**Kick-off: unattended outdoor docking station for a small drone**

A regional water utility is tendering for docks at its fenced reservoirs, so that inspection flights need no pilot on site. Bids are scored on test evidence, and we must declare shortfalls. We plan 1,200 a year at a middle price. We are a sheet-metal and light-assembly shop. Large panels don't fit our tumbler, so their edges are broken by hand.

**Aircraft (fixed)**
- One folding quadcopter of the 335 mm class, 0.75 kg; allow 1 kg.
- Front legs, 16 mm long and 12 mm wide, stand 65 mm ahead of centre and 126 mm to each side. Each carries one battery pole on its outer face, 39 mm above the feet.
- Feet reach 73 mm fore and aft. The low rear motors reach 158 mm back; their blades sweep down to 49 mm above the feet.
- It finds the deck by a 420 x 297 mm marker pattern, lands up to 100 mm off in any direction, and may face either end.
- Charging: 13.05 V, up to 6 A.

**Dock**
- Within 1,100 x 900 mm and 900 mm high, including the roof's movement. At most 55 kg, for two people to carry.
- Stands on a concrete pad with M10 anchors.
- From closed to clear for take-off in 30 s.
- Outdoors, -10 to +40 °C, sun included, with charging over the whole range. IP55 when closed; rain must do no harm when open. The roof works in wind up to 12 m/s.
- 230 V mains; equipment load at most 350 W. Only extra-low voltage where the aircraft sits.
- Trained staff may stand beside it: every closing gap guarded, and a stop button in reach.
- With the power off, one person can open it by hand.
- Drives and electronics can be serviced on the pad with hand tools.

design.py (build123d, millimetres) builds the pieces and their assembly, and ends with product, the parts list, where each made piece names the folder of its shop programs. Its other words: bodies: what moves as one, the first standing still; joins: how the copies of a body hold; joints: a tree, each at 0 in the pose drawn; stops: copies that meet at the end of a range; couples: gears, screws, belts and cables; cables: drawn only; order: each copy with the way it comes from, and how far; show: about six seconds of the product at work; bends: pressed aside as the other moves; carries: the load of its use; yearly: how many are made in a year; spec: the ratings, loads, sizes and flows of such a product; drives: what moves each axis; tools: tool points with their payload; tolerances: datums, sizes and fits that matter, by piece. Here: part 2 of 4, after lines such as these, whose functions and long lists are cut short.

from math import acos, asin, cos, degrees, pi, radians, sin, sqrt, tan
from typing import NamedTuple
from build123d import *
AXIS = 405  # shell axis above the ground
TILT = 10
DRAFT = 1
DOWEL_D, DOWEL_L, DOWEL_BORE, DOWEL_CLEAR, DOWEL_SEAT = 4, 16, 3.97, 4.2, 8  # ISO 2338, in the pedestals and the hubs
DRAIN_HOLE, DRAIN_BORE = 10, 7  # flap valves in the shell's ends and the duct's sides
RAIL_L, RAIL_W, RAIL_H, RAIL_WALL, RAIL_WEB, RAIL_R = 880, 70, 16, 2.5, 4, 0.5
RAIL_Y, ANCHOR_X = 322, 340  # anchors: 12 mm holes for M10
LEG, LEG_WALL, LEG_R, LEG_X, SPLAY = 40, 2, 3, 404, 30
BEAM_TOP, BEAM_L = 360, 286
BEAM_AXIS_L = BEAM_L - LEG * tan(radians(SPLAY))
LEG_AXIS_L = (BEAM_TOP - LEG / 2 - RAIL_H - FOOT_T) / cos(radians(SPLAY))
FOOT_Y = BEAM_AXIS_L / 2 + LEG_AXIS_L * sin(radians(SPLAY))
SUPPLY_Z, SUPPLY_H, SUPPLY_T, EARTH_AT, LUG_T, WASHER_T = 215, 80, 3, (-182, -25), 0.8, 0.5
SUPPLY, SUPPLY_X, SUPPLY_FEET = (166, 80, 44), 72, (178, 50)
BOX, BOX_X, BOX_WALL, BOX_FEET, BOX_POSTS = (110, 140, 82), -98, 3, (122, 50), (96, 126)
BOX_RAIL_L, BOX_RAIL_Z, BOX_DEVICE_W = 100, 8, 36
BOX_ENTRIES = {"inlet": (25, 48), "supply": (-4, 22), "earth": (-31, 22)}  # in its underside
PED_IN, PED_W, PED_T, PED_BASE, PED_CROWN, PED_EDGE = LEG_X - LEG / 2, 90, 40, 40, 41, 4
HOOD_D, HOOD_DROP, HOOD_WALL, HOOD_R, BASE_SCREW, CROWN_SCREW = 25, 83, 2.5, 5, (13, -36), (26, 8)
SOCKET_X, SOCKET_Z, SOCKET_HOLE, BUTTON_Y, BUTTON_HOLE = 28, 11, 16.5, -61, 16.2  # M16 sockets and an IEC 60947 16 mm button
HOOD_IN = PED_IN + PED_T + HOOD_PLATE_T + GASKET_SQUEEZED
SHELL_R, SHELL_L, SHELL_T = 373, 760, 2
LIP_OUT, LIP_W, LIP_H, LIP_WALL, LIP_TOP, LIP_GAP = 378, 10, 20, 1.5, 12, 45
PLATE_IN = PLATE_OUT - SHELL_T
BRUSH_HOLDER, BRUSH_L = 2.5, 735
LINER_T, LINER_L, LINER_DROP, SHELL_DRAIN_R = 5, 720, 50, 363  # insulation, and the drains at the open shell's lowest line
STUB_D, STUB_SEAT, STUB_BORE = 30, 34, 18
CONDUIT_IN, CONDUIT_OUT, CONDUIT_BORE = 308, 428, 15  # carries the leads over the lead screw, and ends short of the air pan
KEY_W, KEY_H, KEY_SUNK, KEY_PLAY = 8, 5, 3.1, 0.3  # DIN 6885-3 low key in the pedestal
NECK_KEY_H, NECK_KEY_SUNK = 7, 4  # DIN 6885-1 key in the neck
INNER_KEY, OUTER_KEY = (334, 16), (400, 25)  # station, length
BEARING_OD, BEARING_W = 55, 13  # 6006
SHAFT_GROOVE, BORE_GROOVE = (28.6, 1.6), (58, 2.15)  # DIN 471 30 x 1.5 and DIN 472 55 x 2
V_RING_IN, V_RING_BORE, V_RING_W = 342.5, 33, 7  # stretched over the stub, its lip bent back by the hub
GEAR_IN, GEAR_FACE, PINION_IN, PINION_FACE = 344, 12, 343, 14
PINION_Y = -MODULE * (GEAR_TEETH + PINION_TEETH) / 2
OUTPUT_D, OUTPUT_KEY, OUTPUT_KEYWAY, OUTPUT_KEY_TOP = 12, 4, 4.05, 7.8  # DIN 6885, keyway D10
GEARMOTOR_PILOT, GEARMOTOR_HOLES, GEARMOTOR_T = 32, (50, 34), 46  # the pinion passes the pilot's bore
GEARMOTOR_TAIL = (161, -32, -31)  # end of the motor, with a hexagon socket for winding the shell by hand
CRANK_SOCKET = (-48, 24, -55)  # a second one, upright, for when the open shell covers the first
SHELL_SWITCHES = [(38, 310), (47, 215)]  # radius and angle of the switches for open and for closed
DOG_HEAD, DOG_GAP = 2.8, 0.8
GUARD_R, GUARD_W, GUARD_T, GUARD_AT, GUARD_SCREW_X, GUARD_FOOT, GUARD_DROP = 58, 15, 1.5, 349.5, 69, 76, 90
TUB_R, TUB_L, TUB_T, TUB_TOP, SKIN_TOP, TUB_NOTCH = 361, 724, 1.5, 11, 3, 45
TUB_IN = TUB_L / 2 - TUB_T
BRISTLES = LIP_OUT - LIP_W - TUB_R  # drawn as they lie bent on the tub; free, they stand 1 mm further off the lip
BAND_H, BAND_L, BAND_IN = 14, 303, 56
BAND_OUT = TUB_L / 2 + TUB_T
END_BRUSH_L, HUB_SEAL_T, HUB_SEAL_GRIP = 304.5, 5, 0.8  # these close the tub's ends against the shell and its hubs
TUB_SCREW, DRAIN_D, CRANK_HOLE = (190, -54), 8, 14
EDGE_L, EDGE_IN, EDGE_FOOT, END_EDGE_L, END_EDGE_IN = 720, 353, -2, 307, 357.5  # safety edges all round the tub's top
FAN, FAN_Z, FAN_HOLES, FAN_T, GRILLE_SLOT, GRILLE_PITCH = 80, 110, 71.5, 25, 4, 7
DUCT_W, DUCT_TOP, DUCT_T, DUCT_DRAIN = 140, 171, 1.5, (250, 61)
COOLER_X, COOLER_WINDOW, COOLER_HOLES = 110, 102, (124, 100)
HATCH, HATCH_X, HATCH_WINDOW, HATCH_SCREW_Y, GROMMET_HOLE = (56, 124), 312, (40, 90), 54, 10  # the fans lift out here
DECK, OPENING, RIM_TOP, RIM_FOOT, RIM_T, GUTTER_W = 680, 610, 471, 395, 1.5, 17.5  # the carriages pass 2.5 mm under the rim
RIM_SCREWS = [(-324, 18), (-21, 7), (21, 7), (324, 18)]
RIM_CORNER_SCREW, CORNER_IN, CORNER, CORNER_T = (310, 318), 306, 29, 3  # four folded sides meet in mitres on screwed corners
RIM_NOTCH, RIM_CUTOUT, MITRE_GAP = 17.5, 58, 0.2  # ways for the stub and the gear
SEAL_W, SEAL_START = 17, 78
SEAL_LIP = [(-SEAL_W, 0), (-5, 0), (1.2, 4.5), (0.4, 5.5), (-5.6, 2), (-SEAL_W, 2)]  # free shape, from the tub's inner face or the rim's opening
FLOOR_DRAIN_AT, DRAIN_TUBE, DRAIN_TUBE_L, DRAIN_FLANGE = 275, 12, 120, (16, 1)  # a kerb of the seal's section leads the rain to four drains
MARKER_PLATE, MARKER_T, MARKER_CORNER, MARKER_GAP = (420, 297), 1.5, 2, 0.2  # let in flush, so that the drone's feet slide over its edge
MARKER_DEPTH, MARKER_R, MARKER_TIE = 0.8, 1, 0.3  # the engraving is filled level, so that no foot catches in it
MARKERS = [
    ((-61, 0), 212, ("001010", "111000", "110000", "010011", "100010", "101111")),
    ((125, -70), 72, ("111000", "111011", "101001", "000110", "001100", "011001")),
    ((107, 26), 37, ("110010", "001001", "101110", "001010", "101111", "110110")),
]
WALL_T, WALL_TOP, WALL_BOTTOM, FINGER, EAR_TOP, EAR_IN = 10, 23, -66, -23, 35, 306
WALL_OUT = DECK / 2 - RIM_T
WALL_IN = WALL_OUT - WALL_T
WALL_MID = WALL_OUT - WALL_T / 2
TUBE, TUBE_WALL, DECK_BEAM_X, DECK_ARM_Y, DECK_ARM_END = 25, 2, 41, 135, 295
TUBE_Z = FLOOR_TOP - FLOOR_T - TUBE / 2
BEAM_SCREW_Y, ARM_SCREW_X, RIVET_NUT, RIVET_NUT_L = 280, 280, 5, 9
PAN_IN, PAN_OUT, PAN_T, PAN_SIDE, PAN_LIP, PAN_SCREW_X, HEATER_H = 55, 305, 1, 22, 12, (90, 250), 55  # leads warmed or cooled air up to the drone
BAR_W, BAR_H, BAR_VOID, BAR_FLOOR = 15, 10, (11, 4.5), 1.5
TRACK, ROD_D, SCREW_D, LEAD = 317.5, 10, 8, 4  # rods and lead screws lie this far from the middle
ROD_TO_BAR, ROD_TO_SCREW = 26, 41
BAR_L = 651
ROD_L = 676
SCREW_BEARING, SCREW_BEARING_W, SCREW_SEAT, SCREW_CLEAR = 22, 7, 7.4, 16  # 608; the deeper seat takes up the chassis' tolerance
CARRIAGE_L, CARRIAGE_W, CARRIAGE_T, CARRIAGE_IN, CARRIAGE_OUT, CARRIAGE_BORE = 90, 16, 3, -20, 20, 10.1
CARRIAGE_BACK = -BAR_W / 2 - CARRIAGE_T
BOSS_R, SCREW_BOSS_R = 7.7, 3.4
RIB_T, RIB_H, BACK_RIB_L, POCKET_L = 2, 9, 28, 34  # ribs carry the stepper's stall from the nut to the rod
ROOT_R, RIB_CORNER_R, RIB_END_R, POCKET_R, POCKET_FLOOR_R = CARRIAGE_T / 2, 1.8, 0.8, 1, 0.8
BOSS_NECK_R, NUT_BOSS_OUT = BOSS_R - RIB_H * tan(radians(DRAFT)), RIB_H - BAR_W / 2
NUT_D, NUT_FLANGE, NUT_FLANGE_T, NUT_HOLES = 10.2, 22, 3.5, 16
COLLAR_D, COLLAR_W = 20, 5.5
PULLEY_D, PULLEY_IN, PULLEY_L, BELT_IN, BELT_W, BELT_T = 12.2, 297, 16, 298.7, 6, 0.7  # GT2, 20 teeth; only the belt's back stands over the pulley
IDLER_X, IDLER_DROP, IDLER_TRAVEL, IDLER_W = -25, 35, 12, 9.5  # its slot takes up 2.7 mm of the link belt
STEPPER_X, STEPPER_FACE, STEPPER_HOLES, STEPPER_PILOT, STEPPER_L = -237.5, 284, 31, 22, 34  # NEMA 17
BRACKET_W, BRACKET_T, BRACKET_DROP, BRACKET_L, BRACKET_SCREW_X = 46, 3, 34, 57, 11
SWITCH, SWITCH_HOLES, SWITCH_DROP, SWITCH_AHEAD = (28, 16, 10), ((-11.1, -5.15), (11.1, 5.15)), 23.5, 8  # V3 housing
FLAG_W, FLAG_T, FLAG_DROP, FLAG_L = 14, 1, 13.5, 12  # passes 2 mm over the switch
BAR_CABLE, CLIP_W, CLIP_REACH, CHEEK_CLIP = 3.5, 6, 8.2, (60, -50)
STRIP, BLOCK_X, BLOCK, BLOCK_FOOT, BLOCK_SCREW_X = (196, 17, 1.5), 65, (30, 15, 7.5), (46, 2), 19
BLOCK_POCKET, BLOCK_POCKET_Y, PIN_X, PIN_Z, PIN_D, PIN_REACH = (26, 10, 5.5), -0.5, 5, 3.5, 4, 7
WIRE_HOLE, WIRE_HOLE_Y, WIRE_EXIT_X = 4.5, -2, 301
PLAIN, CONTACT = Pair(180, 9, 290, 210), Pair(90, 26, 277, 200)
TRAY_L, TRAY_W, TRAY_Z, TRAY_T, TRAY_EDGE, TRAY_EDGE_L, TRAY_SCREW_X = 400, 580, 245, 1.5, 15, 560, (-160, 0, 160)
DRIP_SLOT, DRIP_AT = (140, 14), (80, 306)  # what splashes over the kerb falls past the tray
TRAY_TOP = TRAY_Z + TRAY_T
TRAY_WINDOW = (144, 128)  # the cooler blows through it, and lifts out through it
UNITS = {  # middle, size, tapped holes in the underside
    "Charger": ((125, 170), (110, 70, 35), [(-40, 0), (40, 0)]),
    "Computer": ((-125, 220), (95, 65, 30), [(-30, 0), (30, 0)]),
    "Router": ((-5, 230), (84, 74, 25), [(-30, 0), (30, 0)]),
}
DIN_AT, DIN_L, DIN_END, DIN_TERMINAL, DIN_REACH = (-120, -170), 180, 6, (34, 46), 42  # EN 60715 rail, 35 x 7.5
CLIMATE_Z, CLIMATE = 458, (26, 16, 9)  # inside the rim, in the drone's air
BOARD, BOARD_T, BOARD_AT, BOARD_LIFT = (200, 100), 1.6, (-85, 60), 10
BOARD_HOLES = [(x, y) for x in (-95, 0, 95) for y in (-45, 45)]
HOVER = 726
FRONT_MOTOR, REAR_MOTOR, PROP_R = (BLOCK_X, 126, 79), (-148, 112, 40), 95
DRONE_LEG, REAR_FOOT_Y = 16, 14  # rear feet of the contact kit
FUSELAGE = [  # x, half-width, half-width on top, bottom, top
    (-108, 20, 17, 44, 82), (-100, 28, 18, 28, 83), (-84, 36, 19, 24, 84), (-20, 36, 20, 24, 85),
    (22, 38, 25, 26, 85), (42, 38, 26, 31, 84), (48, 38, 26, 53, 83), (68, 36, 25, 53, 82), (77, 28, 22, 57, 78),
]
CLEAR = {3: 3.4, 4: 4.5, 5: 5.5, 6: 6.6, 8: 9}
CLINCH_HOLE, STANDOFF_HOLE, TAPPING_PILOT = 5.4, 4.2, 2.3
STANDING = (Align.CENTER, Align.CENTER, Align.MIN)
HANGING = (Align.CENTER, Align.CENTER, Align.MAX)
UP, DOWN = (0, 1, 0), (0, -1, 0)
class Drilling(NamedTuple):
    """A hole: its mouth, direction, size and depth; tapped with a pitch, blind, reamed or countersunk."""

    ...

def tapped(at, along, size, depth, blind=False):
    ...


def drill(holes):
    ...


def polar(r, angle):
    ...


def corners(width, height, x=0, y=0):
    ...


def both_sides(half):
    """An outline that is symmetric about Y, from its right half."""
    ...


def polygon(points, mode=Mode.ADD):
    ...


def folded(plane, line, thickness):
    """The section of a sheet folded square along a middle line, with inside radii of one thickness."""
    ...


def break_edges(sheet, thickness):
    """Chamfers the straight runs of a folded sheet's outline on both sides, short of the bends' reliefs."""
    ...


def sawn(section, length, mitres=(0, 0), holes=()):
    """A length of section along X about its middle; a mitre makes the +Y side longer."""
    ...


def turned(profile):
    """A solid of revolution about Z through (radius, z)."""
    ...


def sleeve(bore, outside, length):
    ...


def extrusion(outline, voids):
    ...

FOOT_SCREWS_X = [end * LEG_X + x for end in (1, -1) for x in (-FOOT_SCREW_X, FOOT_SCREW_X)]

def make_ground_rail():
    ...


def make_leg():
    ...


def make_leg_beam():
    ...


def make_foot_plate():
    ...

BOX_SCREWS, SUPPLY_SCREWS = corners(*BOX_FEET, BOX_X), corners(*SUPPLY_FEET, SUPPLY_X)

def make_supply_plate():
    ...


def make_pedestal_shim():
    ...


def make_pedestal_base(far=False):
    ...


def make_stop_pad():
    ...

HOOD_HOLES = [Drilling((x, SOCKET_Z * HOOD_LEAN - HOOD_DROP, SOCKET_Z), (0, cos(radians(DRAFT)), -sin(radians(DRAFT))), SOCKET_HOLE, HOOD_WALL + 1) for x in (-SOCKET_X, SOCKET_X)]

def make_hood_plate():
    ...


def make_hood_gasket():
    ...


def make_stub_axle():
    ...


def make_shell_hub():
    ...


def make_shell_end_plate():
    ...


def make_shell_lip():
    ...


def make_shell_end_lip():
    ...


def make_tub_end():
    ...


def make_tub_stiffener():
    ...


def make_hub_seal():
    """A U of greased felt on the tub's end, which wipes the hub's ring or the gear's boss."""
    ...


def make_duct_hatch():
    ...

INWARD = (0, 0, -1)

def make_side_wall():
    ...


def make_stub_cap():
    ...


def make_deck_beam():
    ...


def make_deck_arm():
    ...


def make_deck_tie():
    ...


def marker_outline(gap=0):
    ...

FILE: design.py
def raised_cells(centre, size, code):
    cell = size / 8
    return [(centre[0] + (i - 2.5) * cell, centre[1] + (2.5 - j) * cell) for j, row in enumerate(code) for i, bit in enumerate(row) if bit == "1"]


def marker_fields(centre, size, code):
    """The sunk fields of one marker of 8 x 8 cells; raised cells that meet at a corner stay joined."""
    with BuildSketch() as fields:
        with Locations(centre):
            Rectangle(size, size)
        with Locations(*raised_cells(centre, size, code)):
            Rectangle(size / 8 + MARKER_TIE, size / 8 + MARKER_TIE, mode=Mode.SUBTRACT)
        around = lambda v: sum(any(f.is_inside((v.X + x, v.Y + y, 0)) for f in fields.faces()) for x, y in corners(0.1, 0.1))
        fillet([v for v in fields.vertices() if around(v) == 1], MARKER_R)
    return fields.sketch


def make_marker_plate():
    with BuildPart() as plate:
        extrude(marker_outline(), -MARKER_T)
        for marker in MARKERS:
            extrude(marker_fields(*marker), MARKER_DEPTH, dir=INWARD, mode=Mode.SUBTRACT)
    return plate.part


def make_marker_fill():
    with BuildPart() as fill:
        for marker in MARKERS:
            extrude(marker_fields(*marker), MARKER_DEPTH, dir=INWARD)
    return fill.part


def make_rim_side(end=False, broken=True):
    """A Z of sheet: top flange over the carriages, wall, gutter flange. Its outer face is at z = 0."""
    top, foot, width = RIM_TOP - AXIS, RIM_FOOT - AXIS, (DECK - OPENING) / 2
    bend, past = 2 * RIM_T, DECK / 2 + 2 * GUTTER_W
    upper, lower = DECK / 2 - bend - MITRE_GAP, WALL_OUT - MITRE_GAP
    with BuildPart() as rim:
        line = [(top - RIM_T / 2, -width), (top - RIM_T / 2, -RIM_T / 2), (foot + RIM_T / 2, -RIM_T / 2), (foot + RIM_T / 2, GUTTER_W)]
        extrude(folded(Plane.YZ, line, RIM_T), DECK / 2 + GUTTER_W, both=True)
        trims = [
            (top, bend, [(upper - width + bend, -width), (upper, -bend), (upper, RIM_T)]),
            (top - bend, top - foot - 2 * bend, [(lower if end else DECK / 2, z) for z in (-bend, bend)]),
            (foot + bend, bend, [(lower, -bend), (lower, RIM_T), (lower + GUTTER_W - RIM_T, GUTTER_W)]),
        ]
        for level, depth, edge in trims:
            with BuildSketch(Plane.XZ.offset(-level)):
                for s in (-1, 1):
                    polygon([(s * x, z) for x, z in [*edge, (past, edge[-1][1]), (past, edge[0][1])]])
            extrude(amount=depth, mode=Mode.SUBTRACT)
        drill([Drilling((x, y, 0), INWARD, CLEAR[3], RIM_T) for x, y in RIM_SCREWS])
        drill([Drilling((s * RIM_CORNER_SCREW[0], top, RIM_CORNER_SCREW[1] - DECK / 2), DOWN, CLEAR[3], RIM_T) for s in (-1, 1)])
        if end:
            with BuildSketch():
                Circle(RIM_NOTCH)
                Rectangle(2 * RIM_NOTCH, -foot, align=(Align.CENTER, Align.MAX))
                with Locations((0, foot)):
                    Rectangle(2 * RIM_CUTOUT, 2 * bend + 4)
            extrude(amount=GUTTER_W, both=True, mode=Mode.SUBTRACT)
            drill([Drilling((x, foot, GUARD_AT - DECK / 2), UP, CLEAR[3], RIM_T) for x in (-GUARD_SCREW_X, GUARD_SCREW_X)])
        if broken:
            break_edges(rim.part, RIM_T)
    return rim.part


def make_rim_end(broken=True):
    return make_rim_side(True, broken)


RIM_CORNER_HOLES = [tapped((x - CORNER_IN, y - CORNER_IN, CORNER_T), INWARD, 3, CORNER_T) for x, y in (RIM_CORNER_SCREW, RIM_CORNER_SCREW[::-1])]


def make_rim_corner():
    with BuildPart() as corner:
        with BuildSketch():
            RectangleRounded(CORNER, CORNER, 2, align=Align.MIN)
        extrude(amount=CORNER_T)
        drill(RIM_CORNER_HOLES)
    return corner.part


SIDE_SEAL_L, END_SEAL_L = 2 * TUB_IN, TUB_R - TUB_T - SEAL_W - SEAL_START


def make_side_seal():
    return sawn(extrusion(SEAL_LIP, []), SIDE_SEAL_L)


def make_end_seal():
    return sawn(extrusion(SEAL_LIP, []), END_SEAL_L)


def make_floor_kerb():
    return sawn(extrusion(SEAL_LIP, []), OPENING, (45, 45))


# ---- Centring bars

NUT_SCREWS = [(0, -ROD_TO_SCREW + y) for y in (-NUT_HOLES / 2, NUT_HOLES / 2)]
BAR_SCREW_Y = ROD_TO_BAR + BAR_H / 2
CARRIAGE_CORES = [  # place, small end, from, to
    ((0, 0), CARRIAGE_BORE - 1, CARRIAGE_IN, CARRIAGE_OUT), ((0, BAR_SCREW_Y), TAPPING_PILOT - 0.1, CARRIAGE_IN + 1, -BAR_W / 2),
    ((0, -ROD_TO_SCREW), NUT_D + 0.05, CARRIAGE_BACK, NUT_BOSS_OUT), *[(place, 3.2, CARRIAGE_BACK, NUT_BOSS_OUT) for place in NUT_SCREWS],
]
CARRIAGE_HOLES = [Drilling((0, 0, CARRIAGE_OUT), INWARD, CARRIAGE_BORE, CARRIAGE_OUT - CARRIAGE_IN, sunk=11)]


def drafted(z0, z1, radius, *places):
    """Round bosses that taper from z0 to z1."""
    with Locations(*[Plane((x, y, z0), z_dir=(0, 0, z1 - z0)) for x, y in places]):
        Cone(radius, radius - abs(z1 - z0) * tan(radians(DRAFT)), abs(z1 - z0), align=STANDING)


def inside_corners(plan):
    """The corners of a sketch that have more of it round them than air."""
    around = lambda v: sum(any(face.is_inside((v.X + x, v.Y + y, 0)) for face in plan.faces()) for x, y in (polar(0.05, a) for a in range(5, 360, 20)))
    return [v for v in plan.vertices() if around(v) > 10]


def carriage_front():
    """The bosses of rod and nut with the web between them, and the ledge on its rib."""
    with BuildPart() as front:
        with BuildSketch() as plan:
            with Locations((0, -ROD_TO_SCREW / 2)):
                SlotCenterToCenter(ROD_TO_SCREW, 2 * BOSS_R, rotation=90)
            with Locations(NUT_SCREWS[0]):
                Circle(SCREW_BOSS_R)
            with Locations((0, ROD_TO_BAR)):
                Rectangle(RIB_T, ROD_TO_BAR, align=(Align.CENTER, Align.MAX))
                RectangleRounded(2 * BOSS_R, CARRIAGE_T, RIB_END_R, align=(Align.CENTER, Align.MAX))
            fillet(inside_corners(plan), RIB_CORNER_R)
        extrude(amount=RIB_H, taper=DRAFT)
    return front.part


def carriage_pockets():
    """They leave three ribs of the web."""
    with BuildPart() as pockets:
        with BuildSketch() as plan:
            with Locations((RIB_T / 2, 0)):
                Rectangle(BOSS_R - 1.5 * RIB_T, POCKET_L, align=(Align.MIN, Align.MAX))
            Circle(BOSS_NECK_R, mode=Mode.SUBTRACT)
            with Locations(NUT_SCREWS[1]):
                Circle(SCREW_BOSS_R, mode=Mode.SUBTRACT)
            fillet(plan.vertices(), POCKET_R)
        extrude(amount=RIB_H)
        draft(pockets.faces().filter_by(Plane.XY, reverse=True), Plane.XY, DRAFT)
        fillet(pockets.edges().group_by(Axis.Z)[-1], POCKET_FLOOR_R)
        mirror(about=Plane.YZ)
    return pockets.part


def carriage_back():
    """The rod's boss and two ribs, which end short of the nut's flange."""
    with BuildPart() as back:
        with BuildSketch() as plan:
            Circle(BOSS_R)
            with Locations(*[(s * (BOSS_R - RIB_T / 2), -BACK_RIB_L / 2) for s in (-1, 1)]):
                Rectangle(RIB_T, BACK_RIB_L)
            fillet(plan.vertices().group_by(Axis.Y)[0], RIB_END_R)
            fillet(inside_corners(plan), RIB_CORNER_R)
        extrude(amount=CARRIAGE_BACK - CARRIAGE_IN, taper=DRAFT)
    return back.part


def carriage_envelope(length):
    """The plate's outline, drafted away from the parting at its front."""
    with BuildPart() as envelope:
        with BuildSketch():
            with Locations((0, ROD_TO_BAR + BAR_H)):
                RectangleRounded(CARRIAGE_W, CARRIAGE_L, 3, align=(Align.CENTER, Align.MAX))
        extrude(amount=length, taper=DRAFT)
        mirror(about=Plane.XY)
    return envelope.part


def make_carriage(cored=True, drilled=True):
    """Runs along Z on its rod; the bar lies on the ledge, against the plate."""
    front = -BAR_W / 2
    with BuildPart() as carriage:
        with Locations((0, 0, front)):
            Box(2 * CARRIAGE_W, 2 * CARRIAGE_L, CARRIAGE_T, align=HANGING)
            add(carriage_front())
        with Locations((0, 0, CARRIAGE_BACK)):
            add(carriage_back(), rotation=(0, 180, 0))
        drafted(CARRIAGE_BACK, CARRIAGE_IN + 1, SCREW_BOSS_R, (0, BAR_SCREW_Y))
        fillet([edge for face in carriage.faces().sort_by(SortBy.AREA)[-2:] for wire in face.inner_wires() for edge in wire.edges()], ROOT_R)
        with Locations((0, 0, NUT_BOSS_OUT)):
            add(carriage_pockets(), rotation=(0, 180, 0), mode=Mode.SUBTRACT)
        drafted(NUT_BOSS_OUT, CARRIAGE_OUT, BOSS_NECK_R, (0, 0))
        with Locations((0, 0, front)):
            add(carriage_envelope(CARRIAGE_OUT - CARRIAGE_IN), mode=Mode.INTERSECT)
        for (x, y), d, back, end in CARRIAGE_CORES if cored else ():
            with Locations((x, y, back)):
                Cone(d / 2 + (end - back) * tan(radians(0.6)), d / 2, end - back, align=STANDING, mode=Mode.SUBTRACT)
        drill(CARRIAGE_HOLES if drilled else ())
    return carriage.part


def make_home_flag():
    """Lies on the nut's bosses, round the lead screw."""
    foot = FLAG_T / 2 - FLAG_DROP
    with BuildPart() as flag:
        extrude(folded(Plane.YZ, [(NUT_HOLES / 2 + 4, FLAG_T / 2), (foot, FLAG_T / 2), (foot, FLAG_L)], FLAG_T), FLAG_W / 2, both=True)
        drill([Drilling((0, y, 0), (0, 0, 1), d, FLAG_T) for y, d in ((-NUT_HOLES / 2, CLEAR[3]), (0, CLEAR[SCREW_D]), (NUT_HOLES / 2, CLEAR[3]))])
    return flag.part


def bar_profile():
    """Its lower corners clear the root of the carriage's ledge"""
    w, h = BAR_VOID
    return both_sides([(BAR_W / 2 - ROOT_R, 0), (BAR_W / 2, ROOT_R), (BAR_W / 2, BAR_H)]), [both_sides([(w / 2, BAR_FLOOR), (w / 2, BAR_FLOOR + h)])]


BLOCK_SCREWS_X = [b + x for b in (-BLOCK_X, BLOCK_X) for x in (-BLOCK_SCREW_X, BLOCK_SCREW_X)]
PINS_X = [b + x for b in (-BLOCK_X, BLOCK_X) for x in (-PIN_X, PIN_X)]
BAR_HOLES = [Drilling((x, BAR_W / 2, BAR_H / 2), DOWN, CLEAR[3], BAR_W) for x in (-TRACK, TRACK)]
BAR_WEB = BAR_H - BAR_FLOOR - BAR_VOID[1]
CONTACT_BAR_HOLES = [
    *BAR_HOLES,
    *[tapped((x, 0, BAR_H), INWARD, 3, BAR_WEB + 0.5) for x in BLOCK_SCREWS_X],
    *[Drilling((x, WIRE_HOLE_Y, BAR_H), INWARD, WIRE_HOLE, BAR_WEB + 0.5) for x in PINS_X],
    *[Drilling((x, 0, 0), (0, 0, 1), 10, BAR_FLOOR + 0.5) for x in (-WIRE_EXIT_X, WIRE_EXIT_X)],
]


def make_plain_bar():
    return sawn(extrusion(*bar_profile()), BAR_L, holes=BAR_HOLES)


def make_contact_bar():
    return sawn(extrusion(*bar_profile()), BAR_L, holes=CONTACT_BAR_HOLES)


def make_contact_strip():
    with BuildPart() as strip:
        with BuildSketch():
            RectangleRounded(*STRIP[:2], 1)
            with Locations(*[(x, 0) for x in BLOCK_SCREWS_X]):
                Circle(CLEAR[3] / 2, mode=Mode.SUBTRACT)
            with Locations(*[(x, WIRE_HOLE_Y) for x in PINS_X]):
                Circle(WIRE_HOLE / 2, mode=Mode.SUBTRACT)
        extrude(amount=STRIP[2])
    return strip.part


BLOCK_PIN_HOLES = [Drilling((x, BLOCK[1] / 2, PIN_Z), DOWN, PIN_D, 6, reamed=True) for x in (-PIN_X, PIN_X)]


def block_pocket():
    with BuildPart() as pocket:
        with BuildSketch():
            with Locations((0, BLOCK_POCKET_Y)):
                Rectangle(*BLOCK_POCKET[:2])
        extrude(amount=BLOCK_POCKET[2], taper=DRAFT)
    return pocket.part


def make_contact_block(drilled=True):
    """Holds two spring pins, which point to +Y, at the drone."""
    with BuildPart() as block:
        with BuildSketch():
            RectangleRounded(BLOCK_FOOT[0], BLOCK[1], 1)
        extrude(amount=BLOCK_FOOT[1])
        with BuildSketch(Plane.XY.offset(BLOCK_FOOT[1])):
            Rectangle(*BLOCK[:2])
        extrude(amount=BLOCK[2] - BLOCK_FOOT[1], taper=DRAFT)
        add(block_pocket(), mode=Mode.SUBTRACT)
        drill([Drilling((x, 0, 0), (0, 0, 1), CLEAR[3], BLOCK_FOOT[1]) for x in (-BLOCK_SCREW_X, BLOCK_SCREW_X)])
        drill(BLOCK_PIN_HOLES if drilled else ())
    return block.part


def make_stepper_bracket():
    foot = -BRACKET_DROP - BRACKET_T / 2
    with BuildPart() as bracket:
        extrude(folded(Plane.YZ, [(BRACKET_W / 2, BRACKET_T / 2), (foot, BRACKET_T / 2), (foot, BRACKET_L)], BRACKET_T), BRACKET_W / 2, both=True)
        with BuildSketch():
            Circle(STEPPER_PILOT / 2 + 0.2)
            with Locations(*corners(STEPPER_HOLES, STEPPER_HOLES)):
                Circle(CLEAR[3] / 2)
        extrude(amount=BRACKET_T, mode=Mode.SUBTRACT)
        with BuildSketch(Plane.XZ.offset(BRACKET_DROP)):
            with Locations(*[(x, WALL_MID - STEPPER_FACE) for x in (-BRACKET_SCREW_X, BRACKET_SCREW_X)]):
                SlotCenterToCenter(6, CLEAR[5])  # for tensioning the belt
        extrude(amount=BRACKET_T, mode=Mode.SUBTRACT)
    return bracket.part


# ---- Electronics

UNIT_SCREWS = [(x + dx, y + dy) for (x, y), _, holes in UNITS.values() for dx, dy in holes]
DIN_SCREWS = [(DIN_AT[0], DIN_AT[1] + s * (DIN_L / 2 - DIN_END)) for s in (-1, 1)]
BOARD_SCREWS = [(BOARD_AT[0] + x, BOARD_AT[1] + y) for x, y in BOARD_HOLES]
TRAY_SCREWS = [(x, y) for x in TRAY_SCREW_X for y in (-WALL_MID, WALL_MID)]
TRAY_H = AXIS + WALL_BOTTOM - TRAY_Z


def make_electronics_tray():
    y, x, low, high = (TRAY_W - TRAY_T) / 2, (TRAY_L - TRAY_T) / 2, TRAY_T / 2, TRAY_H - TRAY_T / 2
    with BuildPart() as tray:
        extrude(folded(Plane.YZ, both_sides([(DECK / 2 + 2, high), (y, high), (y, low)]), TRAY_T), TRAY_L / 2 - 2 * TRAY_T, both=True)
        extrude(folded(Plane.XZ, both_sides([(x, TRAY_EDGE), (x, low)]), TRAY_T), TRAY_EDGE_L / 2, both=True)
        with BuildSketch():
            for places, d in ((UNIT_SCREWS, CLEAR[4]), (DIN_SCREWS, CLINCH_HOLE), (BOARD_SCREWS, STANDOFF_HOLE), (TRAY_SCREWS, CLEAR[5])):
                with Locations(*places):
                    Circle(d / 2)
            with Locations((COOLER_X, 0)):
                RectangleRounded(*TRAY_WINDOW, 5)
            with Locations(*corners(2 * DRIP_AT[0], 2 * DRIP_AT[1])):
                RectangleRounded(*DRIP_SLOT, 2)
        extrude(amount=TRAY_H, mode=Mode.SUBTRACT)
    return tray.part


def make_controller_board():
    with BuildPart() as board:
        with BuildSketch():
            Rectangle(*BOARD)
            with Locations(*BOARD_HOLES):
                Circle(1.6, mode=Mode.SUBTRACT)
        extrude(amount=BOARD_T)
    return board.part


# ---- Bought parts


def screw(kind, d, length):
    """A standard screw, its shank toward -Z."""
    r = d / 2
    head, high = {"cap": ({3: 2.75, 4: 3.5, 5: 4.25, 6: 5, 8: 6.5}.get(d), d), "button": (0.95 * d, 0.55 * d), "pan": (2.75, 2.4)}.get(kind, (0, 0))
    shapes = {
        "cap": [(r, 0), (head, 0), (head, high), (0, high)],
        "button": [(r, 0), (head, 0), (0.9 * head, 0.4 * high), (0.4 * head, high), (0, high)],
        "pan": [(r, 0), (head, 0), (head, 0.6 * high), (0.65 * head, high), (0, high)],
        "countersunk": [(r, -0.62 * d), (1.12 * d, 0), (0, 0)],
        "set": [(r, 0), (0, 0)],
    }
    return turned([(0, -length), (r, -length), *shapes[kind]])


def hexagon(flats, length, bore):
    with BuildPart() as nut:
        with BuildSketch():
            RegularPolygon(flats / 2, 6, major_radius=False)
            Circle(bore / 2, mode=Mode.SUBTRACT)
        extrude(amount=length)
    return nut.part


def circlip(bore, outside, thickness, gap):
    with BuildPart() as clip:
        with BuildSketch():
            Circle(outside / 2)
            Circle(bore / 2, mode=Mode.SUBTRACT)
            Rectangle(outside, gap, align=(Align.MIN, Align.CENTER), mode=Mode.SUBTRACT)
        extrude(amount=thickness)
    return clip.part


def parallel_key(length, width, height):
    """Lies along Z and stands from y = 0 toward -Y."""
    with BuildPart() as key:
        with BuildSketch(Plane.XZ):
            SlotOverall(length, width, rotation=90)
        extrude(amount=height)
    return key.part


def make_clinch_nut():
    return turned([(2, -0.9), (2.7, -0.9), (2.7, 0), (3.95, 0), (3.95, 2), (2, 2)])


def make_tub_standoff():
    length = TUB_IN - WALL_OUT
    with BuildPart() as standoff:
        with BuildSketch():
            RegularPolygon(4, 6, major_radius=False)
        extrude(amount=length)
        Cylinder(2.5, 8, align=HANGING)
        drill([Drilling((0, 0, length), INWARD, 5, 11)])
    return standoff.part


def make_tube_plug():
    with BuildPart() as plug:
        Box(TUBE, TUBE, 2, align=STANDING)
        with BuildSketch():
            Rectangle(TUBE - 2 * TUBE_WALL, TUBE - 2 * TUBE_WALL)
            Rectangle(TUBE - 2 * TUBE_WALL - 3, TUBE - 2 * TUBE_WALL - 3, mode=Mode.SUBTRACT)
        extrude(amount=-11)
    return plug.part


def make_grommet():
    r = GROMMET_HOLE / 2
    return turned([(2, 2), (r + 1.5, 2), (r + 1.5, 0), (r, 0), (r, -DUCT_T), (r + 1, -DUCT_T), (r, -DUCT_T - 2), (2, -DUCT_T - 2)])


def make_crank_plug():
    r = CRANK_HOLE / 2
    return turned([(0, -1.2), (r + 1, -1.2), (r + 2, 0), (r, 0), (r, TUB_T), (r + 1.2, TUB_T), (r, TUB_T + 3), (r - 2, TUB_T + 3), (r - 2, 0), (0, 0)])


def make_drain_valve():
    """Its head lies on the wet side of a sheet; the flap in its nose is not drawn"""
    r, bore = DRAIN_HOLE / 2, DRAIN_BORE / 2
    return turned([(bore, -0.8), (r + 1, -0.8), (r + 2, 0), (r, 0), (r, DUCT_T), (r + 1, SHELL_T), (r - 0.5, 8), (bore, 8)])


def make_drain_tube():
    r, (flange, depth) = DRAIN_TUBE / 2 - 0.05, DRAIN_FLANGE
    return turned([(r - 1, 0), (flange / 2 - 0.1, 0), (flange / 2 - 0.1, -depth), (r, -depth), (r, -DRAIN_TUBE_L), (r - 1, -DRAIN_TUBE_L)])


def brush_length(half, length):
    """Stands off its seat toward -Y, from half its section as (height, reach)."""
    return sawn(extrusion([(-y, z) for z, y in both_sides(half)], []), length)


def make_brush_holder():
    return brush_length([(5, 0), (5, 1), (2, 1), (2, BRUSH_HOLDER), (0.75, BRUSH_HOLDER), (0.75, 1)], BRUSH_L)


def make_brush_bristles():
    return brush_length([(0.75, 1), (0.75, BRISTLES)], BRUSH_L)


def make_end_brush():
    """Drawn as its pile lies bent on the shell's end plate"""
    return brush_length([(5, 0), (5, 0.8), (0.75, 0.8), (0.75, PLATE_IN - BAND_OUT)], END_BRUSH_L)


def make_safety_edge(inner, wall, outer, length):
    """Sticks to the inside and the top of the tub's wall; about the shell's axis."""
    seat = [(wall, EDGE_FOOT), (wall, SKIN_TOP), (outer, SKIN_TOP)]
    crown = [(outer, TUB_TOP - 1.5), (outer - 1.5, TUB_TOP), (inner + 1.5, TUB_TOP), (inner, TUB_TOP - 1.5), (inner, EDGE_FOOT)]
    return sawn(extrusion(seat + crown, []), length)

def make_cable_clip():
    """A P-clip: its screw along Z, its cable along Y."""
    r = BAR_CABLE / 2
    with BuildPart() as clip:
        with BuildSketch(Plane.XZ):
            polygon([(-3.5, 0), (CLIP_REACH, 0), (CLIP_REACH, 1), (-3.5, 1)])
            with Locations((CLIP_REACH, r + 1)):
                Circle(r + 1)
                Circle(r, mode=Mode.SUBTRACT)
        extrude(amount=CLIP_W / 2, both=True)
        drill([Drilling((0, 0, 0), (0, 0, 1), 3.2, 1)])
    return clip.part


OUTPUT_SHOULDER = PINION_IN - WALL_IN


def make_gearmotor():
    x, y, z = GEARMOTOR_TAIL
    with BuildPart() as case:
        with BuildSketch():
            with Locations((0, CRANK_SOCKET[1])):
                RectangleRounded(72, 82, 10, align=(Align.CENTER, Align.MAX))
        extrude(amount=-GEARMOTOR_T)
        with BuildSketch(Plane.XZ.offset(-CRANK_SOCKET[1])):  # housing of the upright shaft between the two worm stages
            with Locations((CRANK_SOCKET[0] + 2, CRANK_SOCKET[2] + 12)):
                RectangleRounded(28, 50, 10)
        extrude(amount=76)
        Cylinder(GEARMOTOR_PILOT / 2, 3, align=STANDING)
        with Locations(Plane((30, y, z), z_dir=(1, 0, 0))):
            Cylinder(29, 116, align=STANDING)
            Cylinder(20, x - 30, align=STANDING)  # encoder cap
        for at, way in ((GEARMOTOR_TAIL, (1, 0, 0)), (CRANK_SOCKET, UP)):
            with BuildSketch(Plane(at, z_dir=way)):
                RegularPolygon(2.5, 6, major_radius=False)
            extrude(amount=-8, mode=Mode.SUBTRACT)
        drill([Drilling((0, 0, 3), INWARD, 15.1, 33), *[Drilling((u, v, 0), INWARD, CLEAR[5], GEARMOTOR_T) for u, v in corners(*GEARMOTOR_HOLES)]])
    return case.part


def make_gearmotor_shaft():
    r, end = OUTPUT_D / 2, OUTPUT_SHOULDER + PINION_FACE
    with BuildPart() as shaft:
        add(turned([(0, -29.9), (7.5, -29.9), (7.5, OUTPUT_SHOULDER), (r, OUTPUT_SHOULDER), (r, end), (r - 0.25, end), (r - 0.25, end + 1.1), (r, end + 1.1), (r, end + 2.5), (0, end + 2.5)]))
        with BuildSketch(Plane.YZ.offset(r - 2.5)):
            with Locations((0, end - PINION_FACE / 2)):
                SlotOverall(12, OUTPUT_KEY, rotation=90)
        extrude(amount=OUTPUT_KEY, mode=Mode.SUBTRACT)
    return shaft.part


def make_stepper():
    with BuildPart() as stator:
        with BuildSketch() as outline:
            Rectangle(42.3, 42.3)
            chamfer(outline.vertices(), 4)
        extrude(amount=-STEPPER_L)
        Cylinder(STEPPER_PILOT / 2, 2, align=STANDING)
        drill([Drilling((0, 0, 2), INWARD, 5.06, STEPPER_L - 2), *[Drilling((x, y, 0), INWARD, 3, 4.5) for x, y in corners(STEPPER_HOLES, STEPPER_HOLES)]])
    return stator.part


PULLEY_SET_AT = 12.2


def pulley(bore):
    r = PULLEY_D / 2
    with BuildPart() as wheel:
        add(turned([(bore / 2, 0), (8, 0), (8, 1), (r, 1), (r, 8.5), (8, 8.5), (8, PULLEY_L), (bore / 2, PULLEY_L)]))
        drill([Drilling((0, 8, PULLEY_SET_AT), DOWN, 3, 8)])
    return wheel.part


def belt(*wheels):
    """A loop round wheels of one size."""
    with BuildPart() as loop:
        with BuildSketch():
            for d, mode in ((PULLEY_D + 2 * BELT_T, Mode.ADD), (PULLEY_D, Mode.SUBTRACT)):
                for a, b in zip(wheels, [*wheels[1:], wheels[0]]):
                    SlotArc(Edge.make_line(a, b), d, mode=mode)
            if len(wheels) > 2:
                polygon(wheels, Mode.SUBTRACT)
        extrude(amount=BELT_W)
    return loop.part


def make_belt_idler():
    r = PULLEY_D / 2
    return turned([(4, 0.5), (9, 0.5), (9, 1.2), (r, 1.2), (r, IDLER_W - 1.2), (9, IDLER_W - 1.2), (9, IDLER_W - 0.5), (4, IDLER_W - 0.5)])


def make_lead_screw():
    r, end, groove = SCREW_D / 2, WALL_IN + SCREW_BEARING_W + 1, WALL_IN - 0.75
    half = [(r, groove), (3, groove), (3, WALL_IN), (r, WALL_IN), (r, end - 0.5), (r - 0.5, end), (0, end)]
    return turned([*[(x, -z) for x, z in reversed(half)], *half])


def make_lead_nut():
    with BuildPart() as nut:
        with BuildSketch():
            Circle(NUT_FLANGE / 2)
            Rectangle(11, NUT_FLANGE, mode=Mode.INTERSECT)
        extrude(amount=-NUT_FLANGE_T)
        Cylinder(NUT_D / 2, 11, align=STANDING)
        drill([Drilling((0, 0, 11), INWARD, SCREW_D + 0.1, 15), *[Drilling((0, y, 0), INWARD, 3, NUT_FLANGE_T) for y in (-NUT_HOLES / 2, NUT_HOLES / 2)]])
    return nut.part


def make_home_switch():
    with BuildPart() as switch:
        Box(*SWITCH, align=HANGING)
        drill([Drilling((x, y, 0), INWARD, 3.2, SWITCH[2]) for x, y in SWITCH_HOLES])
    return switch.part


def make_spring_pin():
    r, knurl = PIN_D / 2, PIN_D / 2 + 0.03
    return turned([(0, -6), (r, -6), (r, -2.5), (knurl, -2.3), (knurl, 0), (r + 0.5, 0), (r + 0.5, 0.8), (r, 0.8), (r, 2), (1.6, 2), (1.6, PIN_REACH - 1), (0.8, PIN_REACH), (0, PIN_REACH)])


def boxed_unit(size, holes):
    with BuildPart() as unit:
        with BuildSketch():
            RectangleRounded(*size[:2], 3)
        extrude(amount=size[2])
        drill([Drilling((x, y, 0), (0, 0, 1), 4, 6) for x, y in holes])
    return unit.part


def make_power_supply():
    with BuildPart() as supply:
        Box(*SUPPLY, align=STANDING)
        fillet(supply.edges().filter_by(Axis.X).group_by(Axis.Z)[-1], 5)
        Box(SUPPLY_FEET[0] + 12, SUPPLY_FEET[1] + 16, BOX_WALL, align=STANDING)
        drill([Drilling((x, y, 0), (0, 0, 1), CLEAR[4], BOX_WALL) for x, y in corners(*SUPPLY_FEET)])
    return supply.part


BOX_RAIL_SCREWS = both_sides([(BOX_RAIL_L / 2 - DIN_END, 0)])
BOX_HOLES = [Drilling((x, -BOX[1] / 2, z), UP, SOCKET_HOLE, BOX_WALL) for x, z in BOX_ENTRIES.values()]


def make_mains_box():
    width, height, depth = BOX
    with BuildPart() as box:
        with BuildSketch():
            RectangleRounded(width, height, 7)
        extrude(amount=depth)
        Box(BOX_FEET[0] + 12, BOX_FEET[1] + 16, BOX_WALL, align=STANDING)
        with BuildSketch(Plane.XY.offset(BOX_WALL)):
            RectangleRounded(width - 2 * BOX_WALL, height - 2 * BOX_WALL, 4)
            with Locations(*corners(*BOX_POSTS)):
                Circle(5, mode=Mode.SUBTRACT)
        extrude(amount=depth, mode=Mode.SUBTRACT)
        Box(BOX_RAIL_L, 12, BOX_RAIL_Z, align=STANDING)
        drill([Drilling((x, y, 0), (0, 0, 1), CLEAR[4], BOX_WALL) for x, y in corners(*BOX_FEET)] + BOX_HOLES)
        drill([Drilling((x, y, depth), INWARD, 4, 9) for x, y in corners(*BOX_POSTS)] + [Drilling((x, y, BOX_RAIL_Z), INWARD, 4, 6.5) for x, y in BOX_RAIL_SCREWS])
    return box.part


def make_mains_box_lid():
    """Its seal, and the hinge of the window over the breaker's lever, are not drawn"""
    with BuildPart() as lid:
        with BuildSketch():
            RectangleRounded(*BOX[:2], 7)
        extrude(amount=BOX_WALL)
        with BuildSketch():
            RectangleRounded(2 * BOX_DEVICE_W + 12, 60, 4)
        extrude(amount=2 * BOX_WALL)
        drill([Drilling((x, y, 0), (0, 0, 1), CLEAR[4], BOX_WALL) for x, y in corners(*BOX_POSTS)])
    return lid.part


def make_cable_gland():
    return turned([(3.3, -8), (8, -8), (8, 0), (10.5, 0), (10.5, 5), (8, 5), (8, 9), (10, 9), (10, 20), (6, 24), (3.3, 24)])


def make_din_rail(length):
    with BuildPart() as rail:
        with BuildSketch(Plane.XZ):
            polygon(both_sides([(13.5, 0), (13.5, 6.5), (17.5, 6.5), (17.5, 7.5), (12.5, 7.5), (12.5, 1)]))
        extrude(amount=length / 2, both=True)
        drill([Drilling((0, s * (length / 2 - DIN_END), 0), (0, 0, 1), CLEAR[4], 1) for s in (-1, 1)])
    return rail.part


def din_device(width):
    shoulder = DIN_TERMINAL[1]
    with BuildPart() as device:
        with BuildSketch(Plane.XZ):
            polygon(both_sides([(17.5, 7.5), (17.5, 6.5), (16.9, 6.5), (18.5, 3), (DIN_REACH, 3), (DIN_REACH, shoulder), (22.5, shoulder), (22.5, 72)]))
        extrude(amount=width / 2, both=True)
    return device.part


def make_fan():
    with BuildPart() as fan:
        with BuildSketch():
            RectangleRounded(FAN, FAN, 4)
            Circle(FAN / 2 - 2, mode=Mode.SUBTRACT)
            Circle(16)
            with PolarLocations(26, 7):
                Rectangle(26, 9)
        extrude(amount=-FAN_T)
        drill([Drilling((x, y, 0), INWARD, 4, 12) for x, y in corners(FAN_HOLES, FAN_HOLES)])
    return fan.part


def make_fan_heater():
    """A fan under a block of heated fins."""
    with BuildPart() as heater:
        with BuildSketch():
            RectangleRounded(FAN, FAN, 4)
            with GridLocations(0, 6, 1, 11):
                Rectangle(62, 4, mode=Mode.SUBTRACT)
        extrude(amount=FAN_T - HEATER_H)
        with Locations((0, 0, FAN_T - HEATER_H)):
            add(make_fan())
        drill([Drilling((x, y, 0), INWARD, 4, 10) for x, y in corners(FAN_HOLES, FAN_HOLES)])
    return heater.part


COOLER_LEAD = (47, -25, 34)


def make_cooler():
    """The hot fins and their blower hang in the duct; the cold sink and its blower stand above the flange."""
    with BuildPart() as cooler:
        Box(COOLER_HOLES[0] + 12, COOLER_HOLES[1] + 20, 4, align=STANDING)
        with GridLocations(0, 8, 1, 13):
            Box(96, 2, 55, align=HANGING)
        with BuildSketch(Plane.XY.offset(-55)):
            Rectangle(92, 98)
            Circle(43, mode=Mode.SUBTRACT)
        extrude(amount=-25)
        Box(90, 90, 54, align=STANDING)
        with Locations(COOLER_LEAD):
            Box(12, 10, 8)  # terminal box
        with BuildSketch(Plane.XY.offset(54)):
            Circle(41)
            Circle(16, mode=Mode.SUBTRACT)
        extrude(amount=-20, mode=Mode.SUBTRACT)
        drill([Drilling((x, y, 0), (0, 0, 1), CLEAR[4], 4) for x, y in corners(*COOLER_HOLES)])
    return cooler.part


def make_panel_socket():
    return turned([(0, -14), (8, -14), (8, 0), (10, 0), (10, 3), (6, 3), (6, 14), (4.5, 14), (4.5, 6), (0, 6)])


def make_stop_button():
    return turned([(0, -20), (7.5, -20), (7.5, -10), (8, -10), (8, 0), (11, 0), (11, 5), (7, 5), (7, 11), (14.5, 12), (14.5, 17), (10, 20), (0, 21)])


def block(*size):
    with BuildPart() as piece:
        Box(*size, align=STANDING)
    return piece.part


def make_switch_dog():
    """An ISO 4017 screw, whose flat steel head the switch reads."""
    with BuildPart() as dog:
        with BuildSketch():
            RegularPolygon(3.5, 6, major_radius=False)
        extrude(amount=DOG_HEAD)
        Cylinder(2, 6, align=HANGING)
    return dog.part


def make_earth_lug():
    with BuildPart() as lug:
        with BuildSketch():
            Circle(4.5)
            Rectangle(14, 5, align=(Align.MIN, Align.CENTER))
            Circle(2.15, mode=Mode.SUBTRACT)
        extrude(amount=LUG_T)
    return lug.part


def drone_arm(root, tip, width, height):
    way = Vector(tip) - Vector(root)
    with BuildPart() as arm:
        for at, size in ((root, 1.25), (tip, 1)):
            with BuildSketch(Plane(at, x_dir=(-way.Y, way.X, 0), z_dir=way)):
                RectangleRounded(width * size, height, 3)
        loft(ruled=True)
    return arm.part


def fuselage_section(half, crown, bottom, top, grow=0):
    rise = top - bottom
    return both_sides([(0.8 * half + grow, bottom - grow), (half + grow, bottom + 0.2 * rise), (half + grow, bottom + 0.62 * rise), (crown + grow / 2, top + grow)])


def make_drone_airframe():
    (fx, fy, fz), (rx, ry, rz) = FRONT_MOTOR, REAR_MOTOR
    with BuildPart() as airframe:
        for x, *sizes in FUSELAGE:
            with BuildSketch(Plane.YZ.offset(x)):
                polygon(fuselage_section(*sizes))
        loft(ruled=True)
        for x, *sizes in FUSELAGE[2:5:2]:  # seams of the battery
            with BuildSketch(Plane.YZ.offset(x)):
                polygon(fuselage_section(*sizes, grow=1))
                polygon(fuselage_section(*sizes, grow=-0.8), Mode.SUBTRACT)
            extrude(amount=0.5, both=True, mode=Mode.SUBTRACT)
        with Locations((-12, 0, 84)):
            Cylinder(4, 1.6, align=STANDING)  # battery button
        with Locations((-34, 0, 84)), GridLocations(4.5, 0, 4, 1):
            Box(3, 3, 1.3, align=STANDING)  # charge lamps
        for s in (-1, 1):
            add(drone_arm((18, s * 27, fz - 5), (fx, s * fy, fz - 8), 12, 13))
            add(drone_arm((-76, s * 27, rz - 4), (rx, s * ry, rz - 9), 11, 12))
            with Locations((fx, s * fy, fz), (rx, s * ry, rz)):
                Cylinder(10, 17, align=HANGING)
                Cylinder(1.5, 8, align=STANDING)
            with BuildSketch():
                with Locations((fx, s * fy)):
                    RectangleRounded(DRONE_LEG, DRONE_LEG - 4, 3)
            extrude(amount=fz - 10)
            with Locations((-fx - DRONE_LEG / 2 + 3, s * REAR_FOOT_Y)):
                Cylinder(3, 28, align=STANDING)
            with Locations(Plane((61, s * 27, 67), z_dir=(1, 0, 0))):
                Cylinder(4.5, 17, align=STANDING)  # forward vision sensor
        fillet(airframe.edges().group_by(Axis.Z)[0], 2.5)
    return airframe.part


def make_drone_camera():
    with BuildPart() as camera:
        with BuildSketch(Plane.XZ):
            RectangleRounded(20, 22, 5)
        extrude(amount=11, both=True)
        with Locations(Plane.XZ):
            Cylinder(7, 34)
        with Locations(Plane.YZ):
            Cylinder(6.5, 13, align=STANDING)
        Cylinder(5, 17, align=STANDING)
    return camera.part


def propeller(hand):
    """The motor's bell with two twisted blades."""
    with BuildPart() as prop:
        for s in (-1, 1):
            for r, chord, pitch in ((4, 7, 16), (28, 19, 15), (55, 18, 11), (80, 12, 8), (PROP_R, 4, 7)):
                with BuildSketch(Plane((s * r, 0, 11.5), x_dir=(0, s, 0), z_dir=(s, 0, 0))):
                    Ellipse(chord / 2, 0.8, rotation=hand * pitch)
            loft(ruled=True)
    with BuildPart() as rotor:
        add(turned([(1.55, 0.2), (9.5, 0.2), (9.5, 8), (6.5, 9), (6.5, 14), (0, 14), (0, 8.2), (1.55, 8.2)]))
        add(prop.part)
    return rotor.part


# ---- Places

SHELL = Pos(0, 0, AXIS) * Rot(TILT, 0, 0)
TUB = Pos(0, 0, AXIS)
FLIP, FROM_ABOVE, FROM_BELOW, OVER = Rot(0, 180, 0), Rot(-90, 0, 0), Rot(90, 0, 0), Rot(180, 0, 0)
NEAR, FAR = 0, 180
ENDS, SIDES, PAIRS = (NEAR, FAR), (90, 270), (PLAIN, CONTACT)


def on(wall, station=0, x=0, y=0, base=TUB):
    """A place on the wall that faces `wall` degrees from +X: Z outward, Y up from the axis."""
    return base * Rot(0, 0, wall) * Plane.YZ.location * Pos(x, y, station)


def at_end(pair, end, station, x=0, y=0):
    """A place in a pair's drive; end 1 is the stepper's, end -1 the link belt's."""
    return on(pair.wall, 0, x, y) * (Pos() if end > 0 else FLIP) * Pos(0, 0, station)


TRACKS = (-TRACK, TRACK)  # the first lead screw is the one that the stepper drives
CARRIAGES = [at_end(p, end, p.home, x, p.rod) for p in PAIRS for end in (1, -1) for x in TRACKS]
BARS = {p: [Rot(0, 0, p.wall + 90 + turn) * Pos(0, -p.home, AXIS + p.rod + ROD_TO_BAR) for turn in (0, 180)] for p in PAIRS}
BLOCKS = [bar * Pos(x, 0, BAR_H + STRIP[2]) for bar in BARS[CONTACT] for x in (-BLOCK_X, BLOCK_X)]
STEPPERS = [on(p.wall, STEPPER_FACE, STEPPER_X, p.screw) for p in PAIRS]
SCREW_ENDS = [(p, x, end) for p in PAIRS for x in TRACKS for end in (1, -1)]
SCREW_PULLEYS = [at_end(p, end, PULLEY_IN, x, p.screw) for p in PAIRS for x, end in ((-TRACK, 1), (-TRACK, -1), (TRACK, -1))]
MOTOR_PULLEYS = [s * Pos(0, 0, PULLEY_IN + 9.5 - STEPPER_FACE) * FLIP for s in STEPPERS]
HOME_SWITCHES = [on(90, WALL_IN, *PLAIN.switch), on(FAR, WALL_IN, *CONTACT.switch)]
FLAGGED, CLIPPED = (1, 8), (5, 7)  # carriages with a flag under both nut screws, and with a cable clip under the lower one
NUT_HEADS = [c * Pos(x, y, NUT_BOSS_OUT + FLAG_T * (k in FLAGGED or k in CLIPPED and not j)) for k, c in enumerate(CARRIAGES, 1) for j, (x, y) in enumerate(NUT_SCREWS)]
CARRIAGE_CLIPS = [CARRIAGES[k - 1] * Pos(*NUT_SCREWS[0], NUT_BOSS_OUT) * Rot(0, 0, a) for k, a in zip(CLIPPED, (0, 180))]
CHEEK_CLIPS = [on(NEAR, WALL_IN, x, y) * FLIP * Rot(0, 0, -90) for x, y in both_sides([CHEEK_CLIP])]
SHELL_SWITCH_PLACES = [on(FAR, GEAR_IN - DOG_HEAD - DOG_GAP, *polar(r, angle)) for r, angle in SHELL_SWITCHES]
GEARMOTOR = on(FAR, WALL_IN, 0, PINION_Y)
HOOD, NEAR_HOOD = on(FAR, HOOD_IN), on(NEAR, HOOD_IN)
SUPPLY_FACE = on(FAR, LEG_X + LEG / 2 + SUPPLY_T, 0, SUPPLY_Z - AXIS)
MAINS_BOX = SUPPLY_FACE * Pos(BOX_X, 0, 0)
BOX_RAIL = MAINS_BOX * Pos(0, 0, BOX_RAIL_Z) * Rot(0, 0, -90)
SOCKETS, ENTRIES = ([base * Plane(hole.at, x_dir=(1, 0, 0), z_dir=-Vector(hole.along)).location for hole in holes] for base, holes in ((HOOD, HOOD_HOLES), (MAINS_BOX, BOX_HOLES)))
BUTTONS = [place * Pos(0, BUTTON_Y, HOOD_D) for place in (HOOD, NEAR_HOOD)]
ANTENNA = HOOD * Pos(0, 24, HOOD_D - HOOD_WALL) * OVER
EARTH = SUPPLY_FACE * Pos(*EARTH_AT) * Rot(0, 0, -90)
IDLERS = [at_end(p, -1, PULLEY_IN, 0, p.screw) * Pos(IDLER_X, -IDLER_DROP, 0) for p in PAIRS]
PAN = Pos(0, 0, TUBE_Z - TUBE / 2)
CLIMATE_SENSOR = on(270, WALL_OUT, 0, CLIMATE_Z - AXIS) * FLIP
DRONE = Pos(0, 0, HOVER)
ROTORS = [(x, s * y, HOVER + z) for x, y, z, s in ((*FRONT_MOTOR, 1), (*REAR_MOTOR, -1), (*FRONT_MOTOR, -1), (*REAR_MOTOR, 1))]

if __name__ == "__main__":
    frames = [Rot(0, 0, a) * Pos(LEG_X, 0, 0) for a in ENDS]
    legs = [f * Rot(0, 0, a) for f in frames for a in (0, 180)]
    leg_place = Pos(0, BEAM_AXIS_L / 2, BEAM_TOP - LEG / 2) * Rot(SPLAY - 90, 0, 0) * Plane.YZ.location * Pos(LEG_AXIS_L / 2, 0, 0)
    end_lip = Pos(SHELL_L / 2 - LIP_W / 2, 0, LIP_TOP - LIP_H / 2)
    tray_at = lambda x, y, z=0: Pos(x, y, TRAY_TOP + z)
    rail, leg, leg_beam, foot, shim, pad = make_ground_rail(), make_leg(), make_leg_beam(), make_foot_plate(), make_pedestal_shim(), make_stop_pad()
    stub, hub, stub_cap, side_wall = make_stub_axle(), make_shell_hub(), make_stub_cap(), make_side_wall()
    end_plate, lip, short_lip, tub_end, stiffener = make_shell_end_plate(), make_shell_lip(), make_shell_end_lip(), make_tub_end(), make_tub_stiffener()
    deck_beam, deck_arm, deck_tie = make_deck_beam(), make_deck_arm(), make_deck_tie()
    rim_side, rim_end, rim_corner, side_seal, end_seal = make_rim_side(), make_rim_end(), make_rim_corner(), make_side_seal(), make_end_seal()
    carriage, plain_bar, contact_bar, strip, contact_block, bracket = make_carriage(), make_plain_bar(), make_contact_bar(), make_contact_strip(), make_contact_block(), make_stepper_bracket()
    lead_screw, lead_nut, stepper, home_switch, spring_pin = make_lead_screw(), make_lead_nut(), make_stepper(), make_home_switch(), make_spring_pin()
    clinch, standoff, fan, socket, hatch, flag = make_clinch_nut(), make_tub_standoff(), make_fan(), make_panel_socket(), make_duct_hatch(), make_home_flag()
    brush_holder, bristles, end_brush, cable_clip = make_brush_holder(), make_brush_bristles(), make_end_brush(), make_cable_clip()
    safety_edge, end_edge = make_safety_edge(EDGE_IN, TUB_R - TUB_T, TUB_R - 0.2, EDGE_L), make_safety_edge(END_EDGE_IN, TUB_IN, BAND_OUT, END_EDGE_L)
    hub_seal, kerb, drain_valve, drain_tube, crank_plug, dog = make_hub_seal(), make_floor_kerb(), make_drain_valve(), make_drain_tube(), make_crank_plug(), make_switch_dog()
    idler, idler_core, idler_spacer = make_belt_idler(), sleeve(5, 7.5, IDLER_W), sleeve(CLEAR[5], 10, WALL_IN - PULLEY_IN - IDLER_W)
    idler_washer, idler_nut, gland, box_device = sleeve(5.3, 10, 1), hexagon(8, 4.7, 5), make_cable_gland(), din_device(BOX_DEVICE_W)
    end_brushes = [on(a, BAND_OUT, s * (BAND_IN + END_BRUSH_L / 2), LIP_H / 2 - LIP_TOP) * FROM_ABOVE for a in ENDS for s in (1, -1)]
    drains = [*[on(a, PLATE_IN, 0, -SHELL_DRAIN_R, SHELL) for a in ENDS], *[Rot(0, 0, a) * Pos(DUCT_DRAIN[0], DUCT_W / 2, DUCT_DRAIN[1]) * FROM_BELOW for a in ENDS]]
    brushes = [SHELL * Rot(0, 0, a) * Pos(0, LIP_OUT - LIP_W, LIP_TOP - LIP_H / 2) for a in ENDS]
    rod = turned([(0, -ROD_L / 2), *[(ROD_D / 2 - 0.01 - r, s * (ROD_L / 2 - z)) for r, z, s in ((1, 0, -1), (0, 1, -1), (0, 1, 1), (1, 0, 1))], (0, ROD_L / 2)])
    dowel, rivet_nut = turned([(0, 0), (DOWEL_D / 2, 0), (DOWEL_D / 2, DOWEL_L), (0, DOWEL_L)]), sleeve(3, RIVET_NUT, RIVET_NUT_L)
    stepper_shaft = turned([(0, 4.1 - STEPPER_L), (2.5, 4.1 - STEPPER_L), (2.5, 24), (0, 24)])
    hood_plate, hood_gasket, stop_button = make_hood_plate(), make_hood_gasket(), make_stop_button()
    conduit = sleeve(CONDUIT_BORE, STUB_BORE - 0.1, CONDUIT_OUT - CONDUIT_IN)
    shell_switch, switch_nut = turned([(0, -30), (4, -30), (4, 0), (0, 0)]), hexagon(13, 4, 8)
    v_ring = turned([(V_RING_BORE / 2, 0), (21, 0), (21, 3.5), (19, 4), (22.5, 6), (22.5, V_RING_W), (21.5, V_RING_W), (V_RING_BORE / 2, 4)])
    hub_inner, hub_outer = sleeve(STUB_D, 38.2, BEARING_W), sleeve(38.8, BEARING_OD, BEARING_W)
    screw_inner, screw_outer = sleeve(SCREW_D, 12.5, SCREW_BEARING_W), sleeve(13.1, SCREW_BEARING, SCREW_BEARING_W)
    shaft_clip, bore_clip, e_clip = circlip(SHAFT_GROOVE[0], 35, 1.5, 4), circlip(50, BORE_GROOVE[0], 2, 8), circlip(6, 12, 0.7, 5)
    inner_key, outer_key = parallel_key(INNER_KEY[1], KEY_W, NECK_KEY_H), parallel_key(OUTER_KEY[1], KEY_W, KEY_H)
    screw_pulley, motor_pulley = pulley(SCREW_D), pulley(5)
    link_belt, motor_belt = belt((-TRACK, 0), (IDLER_X, -IDLER_DROP), (TRACK, 0)), belt(*both_sides([((TRACK + STEPPER_X) / 2, 0)]))
    collar, panel_nut, board_standoff = circlip(ROD_D - 0.02, COLLAR_D, COLLAR_W, 1), sleeve(16, 20, 4), sleeve(3, STANDOFF_HOLE, BOARD_LIFT)
    tube_plug, grommet, right_prop, left_prop = make_tube_plug(), make_grommet(), propeller(1), propeller(-1)
    m3x6, m3x8, m4x6, m4x8, m4x10, m5x10 = (screw("button", d, length) for d, length in ((3, 6), (3, 8), (4, 6), (4, 8), (4, 10), (5, 10)))
    cap3x6, cap3x16, cap4x10, cap4x12, cap6x12, cap8x60 = (screw("cap", d, length) for d, length in ((3, 6), (3, 16), (4, 10), (4, 12), (6, 12), (8, 60)))
    cap5x16, cap5x20, cap5x25, cap5x50, cap5x55 = (screw("cap", 5, length) for length in (16, 20, 25, 50, 55))
    floor_screw, set_screw, bar_screw, guard_screw = screw("countersunk", 3, 12), screw("set", 3, 4), screw("pan", 2.9, 25), screw("pan", 2.9, 9.5)

    assembly = Compound(children=[
        *[Pos(0, y, 0) * rail for y in (-RAIL_Y, RAIL_Y)],  # Ground rail
        *[f * Pos(0, 0, BEAM_TOP - LEG / 2) * Plane.YZ.location * leg_beam for f in frames],  # Leg beam
        *[f * leg_place * leg for f in legs],  # Leg
        *[f * Pos(0, FOOT_Y, RAIL_H) * foot for f in legs],  # Foot plate
        *[Pos(x, y, RAIL_H - RAIL_WEB) * OVER * cap6x12 for x in FOOT_SCREWS_X for y in (-RAIL_Y, RAIL_Y)],  # Foot screw, thread lock
        SUPPLY_FACE * Pos(0, 0, -SUPPLY_T) * make_supply_plate(),  # Supply plate-1
        SUPPLY_FACE * Pos(SUPPLY_X, 0, 0) * make_power_supply(),  # Power supply-1
        MAINS_BOX * make_mains_box(),  # Mains box-1
        *[SUPPLY_FACE * Pos(x, y, BOX_WALL) * m4x8 for x, y in BOX_SCREWS + SUPPLY_SCREWS],  # Supply screw, nylon patch
        BOX_RAIL * make_din_rail(BOX_RAIL_L),  # Box rail-1
        *[MAINS_BOX * Pos(x, y, BOX_RAIL_Z + 1) * m4x6 for x, y in BOX_RAIL_SCREWS],  # Box rail screw
        BOX_RAIL * Pos(0, BOX_DEVICE_W / 2, 0) * box_device,  # Breaker-1
        BOX_RAIL * Pos(0, -BOX_DEVICE_W / 2, 0) * box_device,  # Surge protector-1
        ENTRIES[0] * socket,  # Mains inlet-1
        *[place * gland for place in ENTRIES[1:]],  # Cable gland
        MAINS_BOX * Pos(0, 0, BOX[2]) * make_mains_box_lid(),  # Mains box lid-1
        *[MAINS_BOX * Pos(x, y, BOX[2] + BOX_WALL) * m4x10 for x, y in corners(*BOX_POSTS)],  # Lid screw
        EARTH * sleeve(4.3, 8, WASHER_T),  # Earth washer-1
        EARTH * Pos(0, 0, WASHER_T) * make_earth_lug(),  # Earth lug-1
        EARTH * Pos(0, 0, WASHER_T + LUG_T) * m4x8,  # Earth screw, thread lock-1
        *[f * Pos(0, 0, BEAM_TOP) * shim for f in frames],  # Pedestal shim
        on(NEAR, PED_IN) * make_pedestal_base(),  # Pedestal base-1
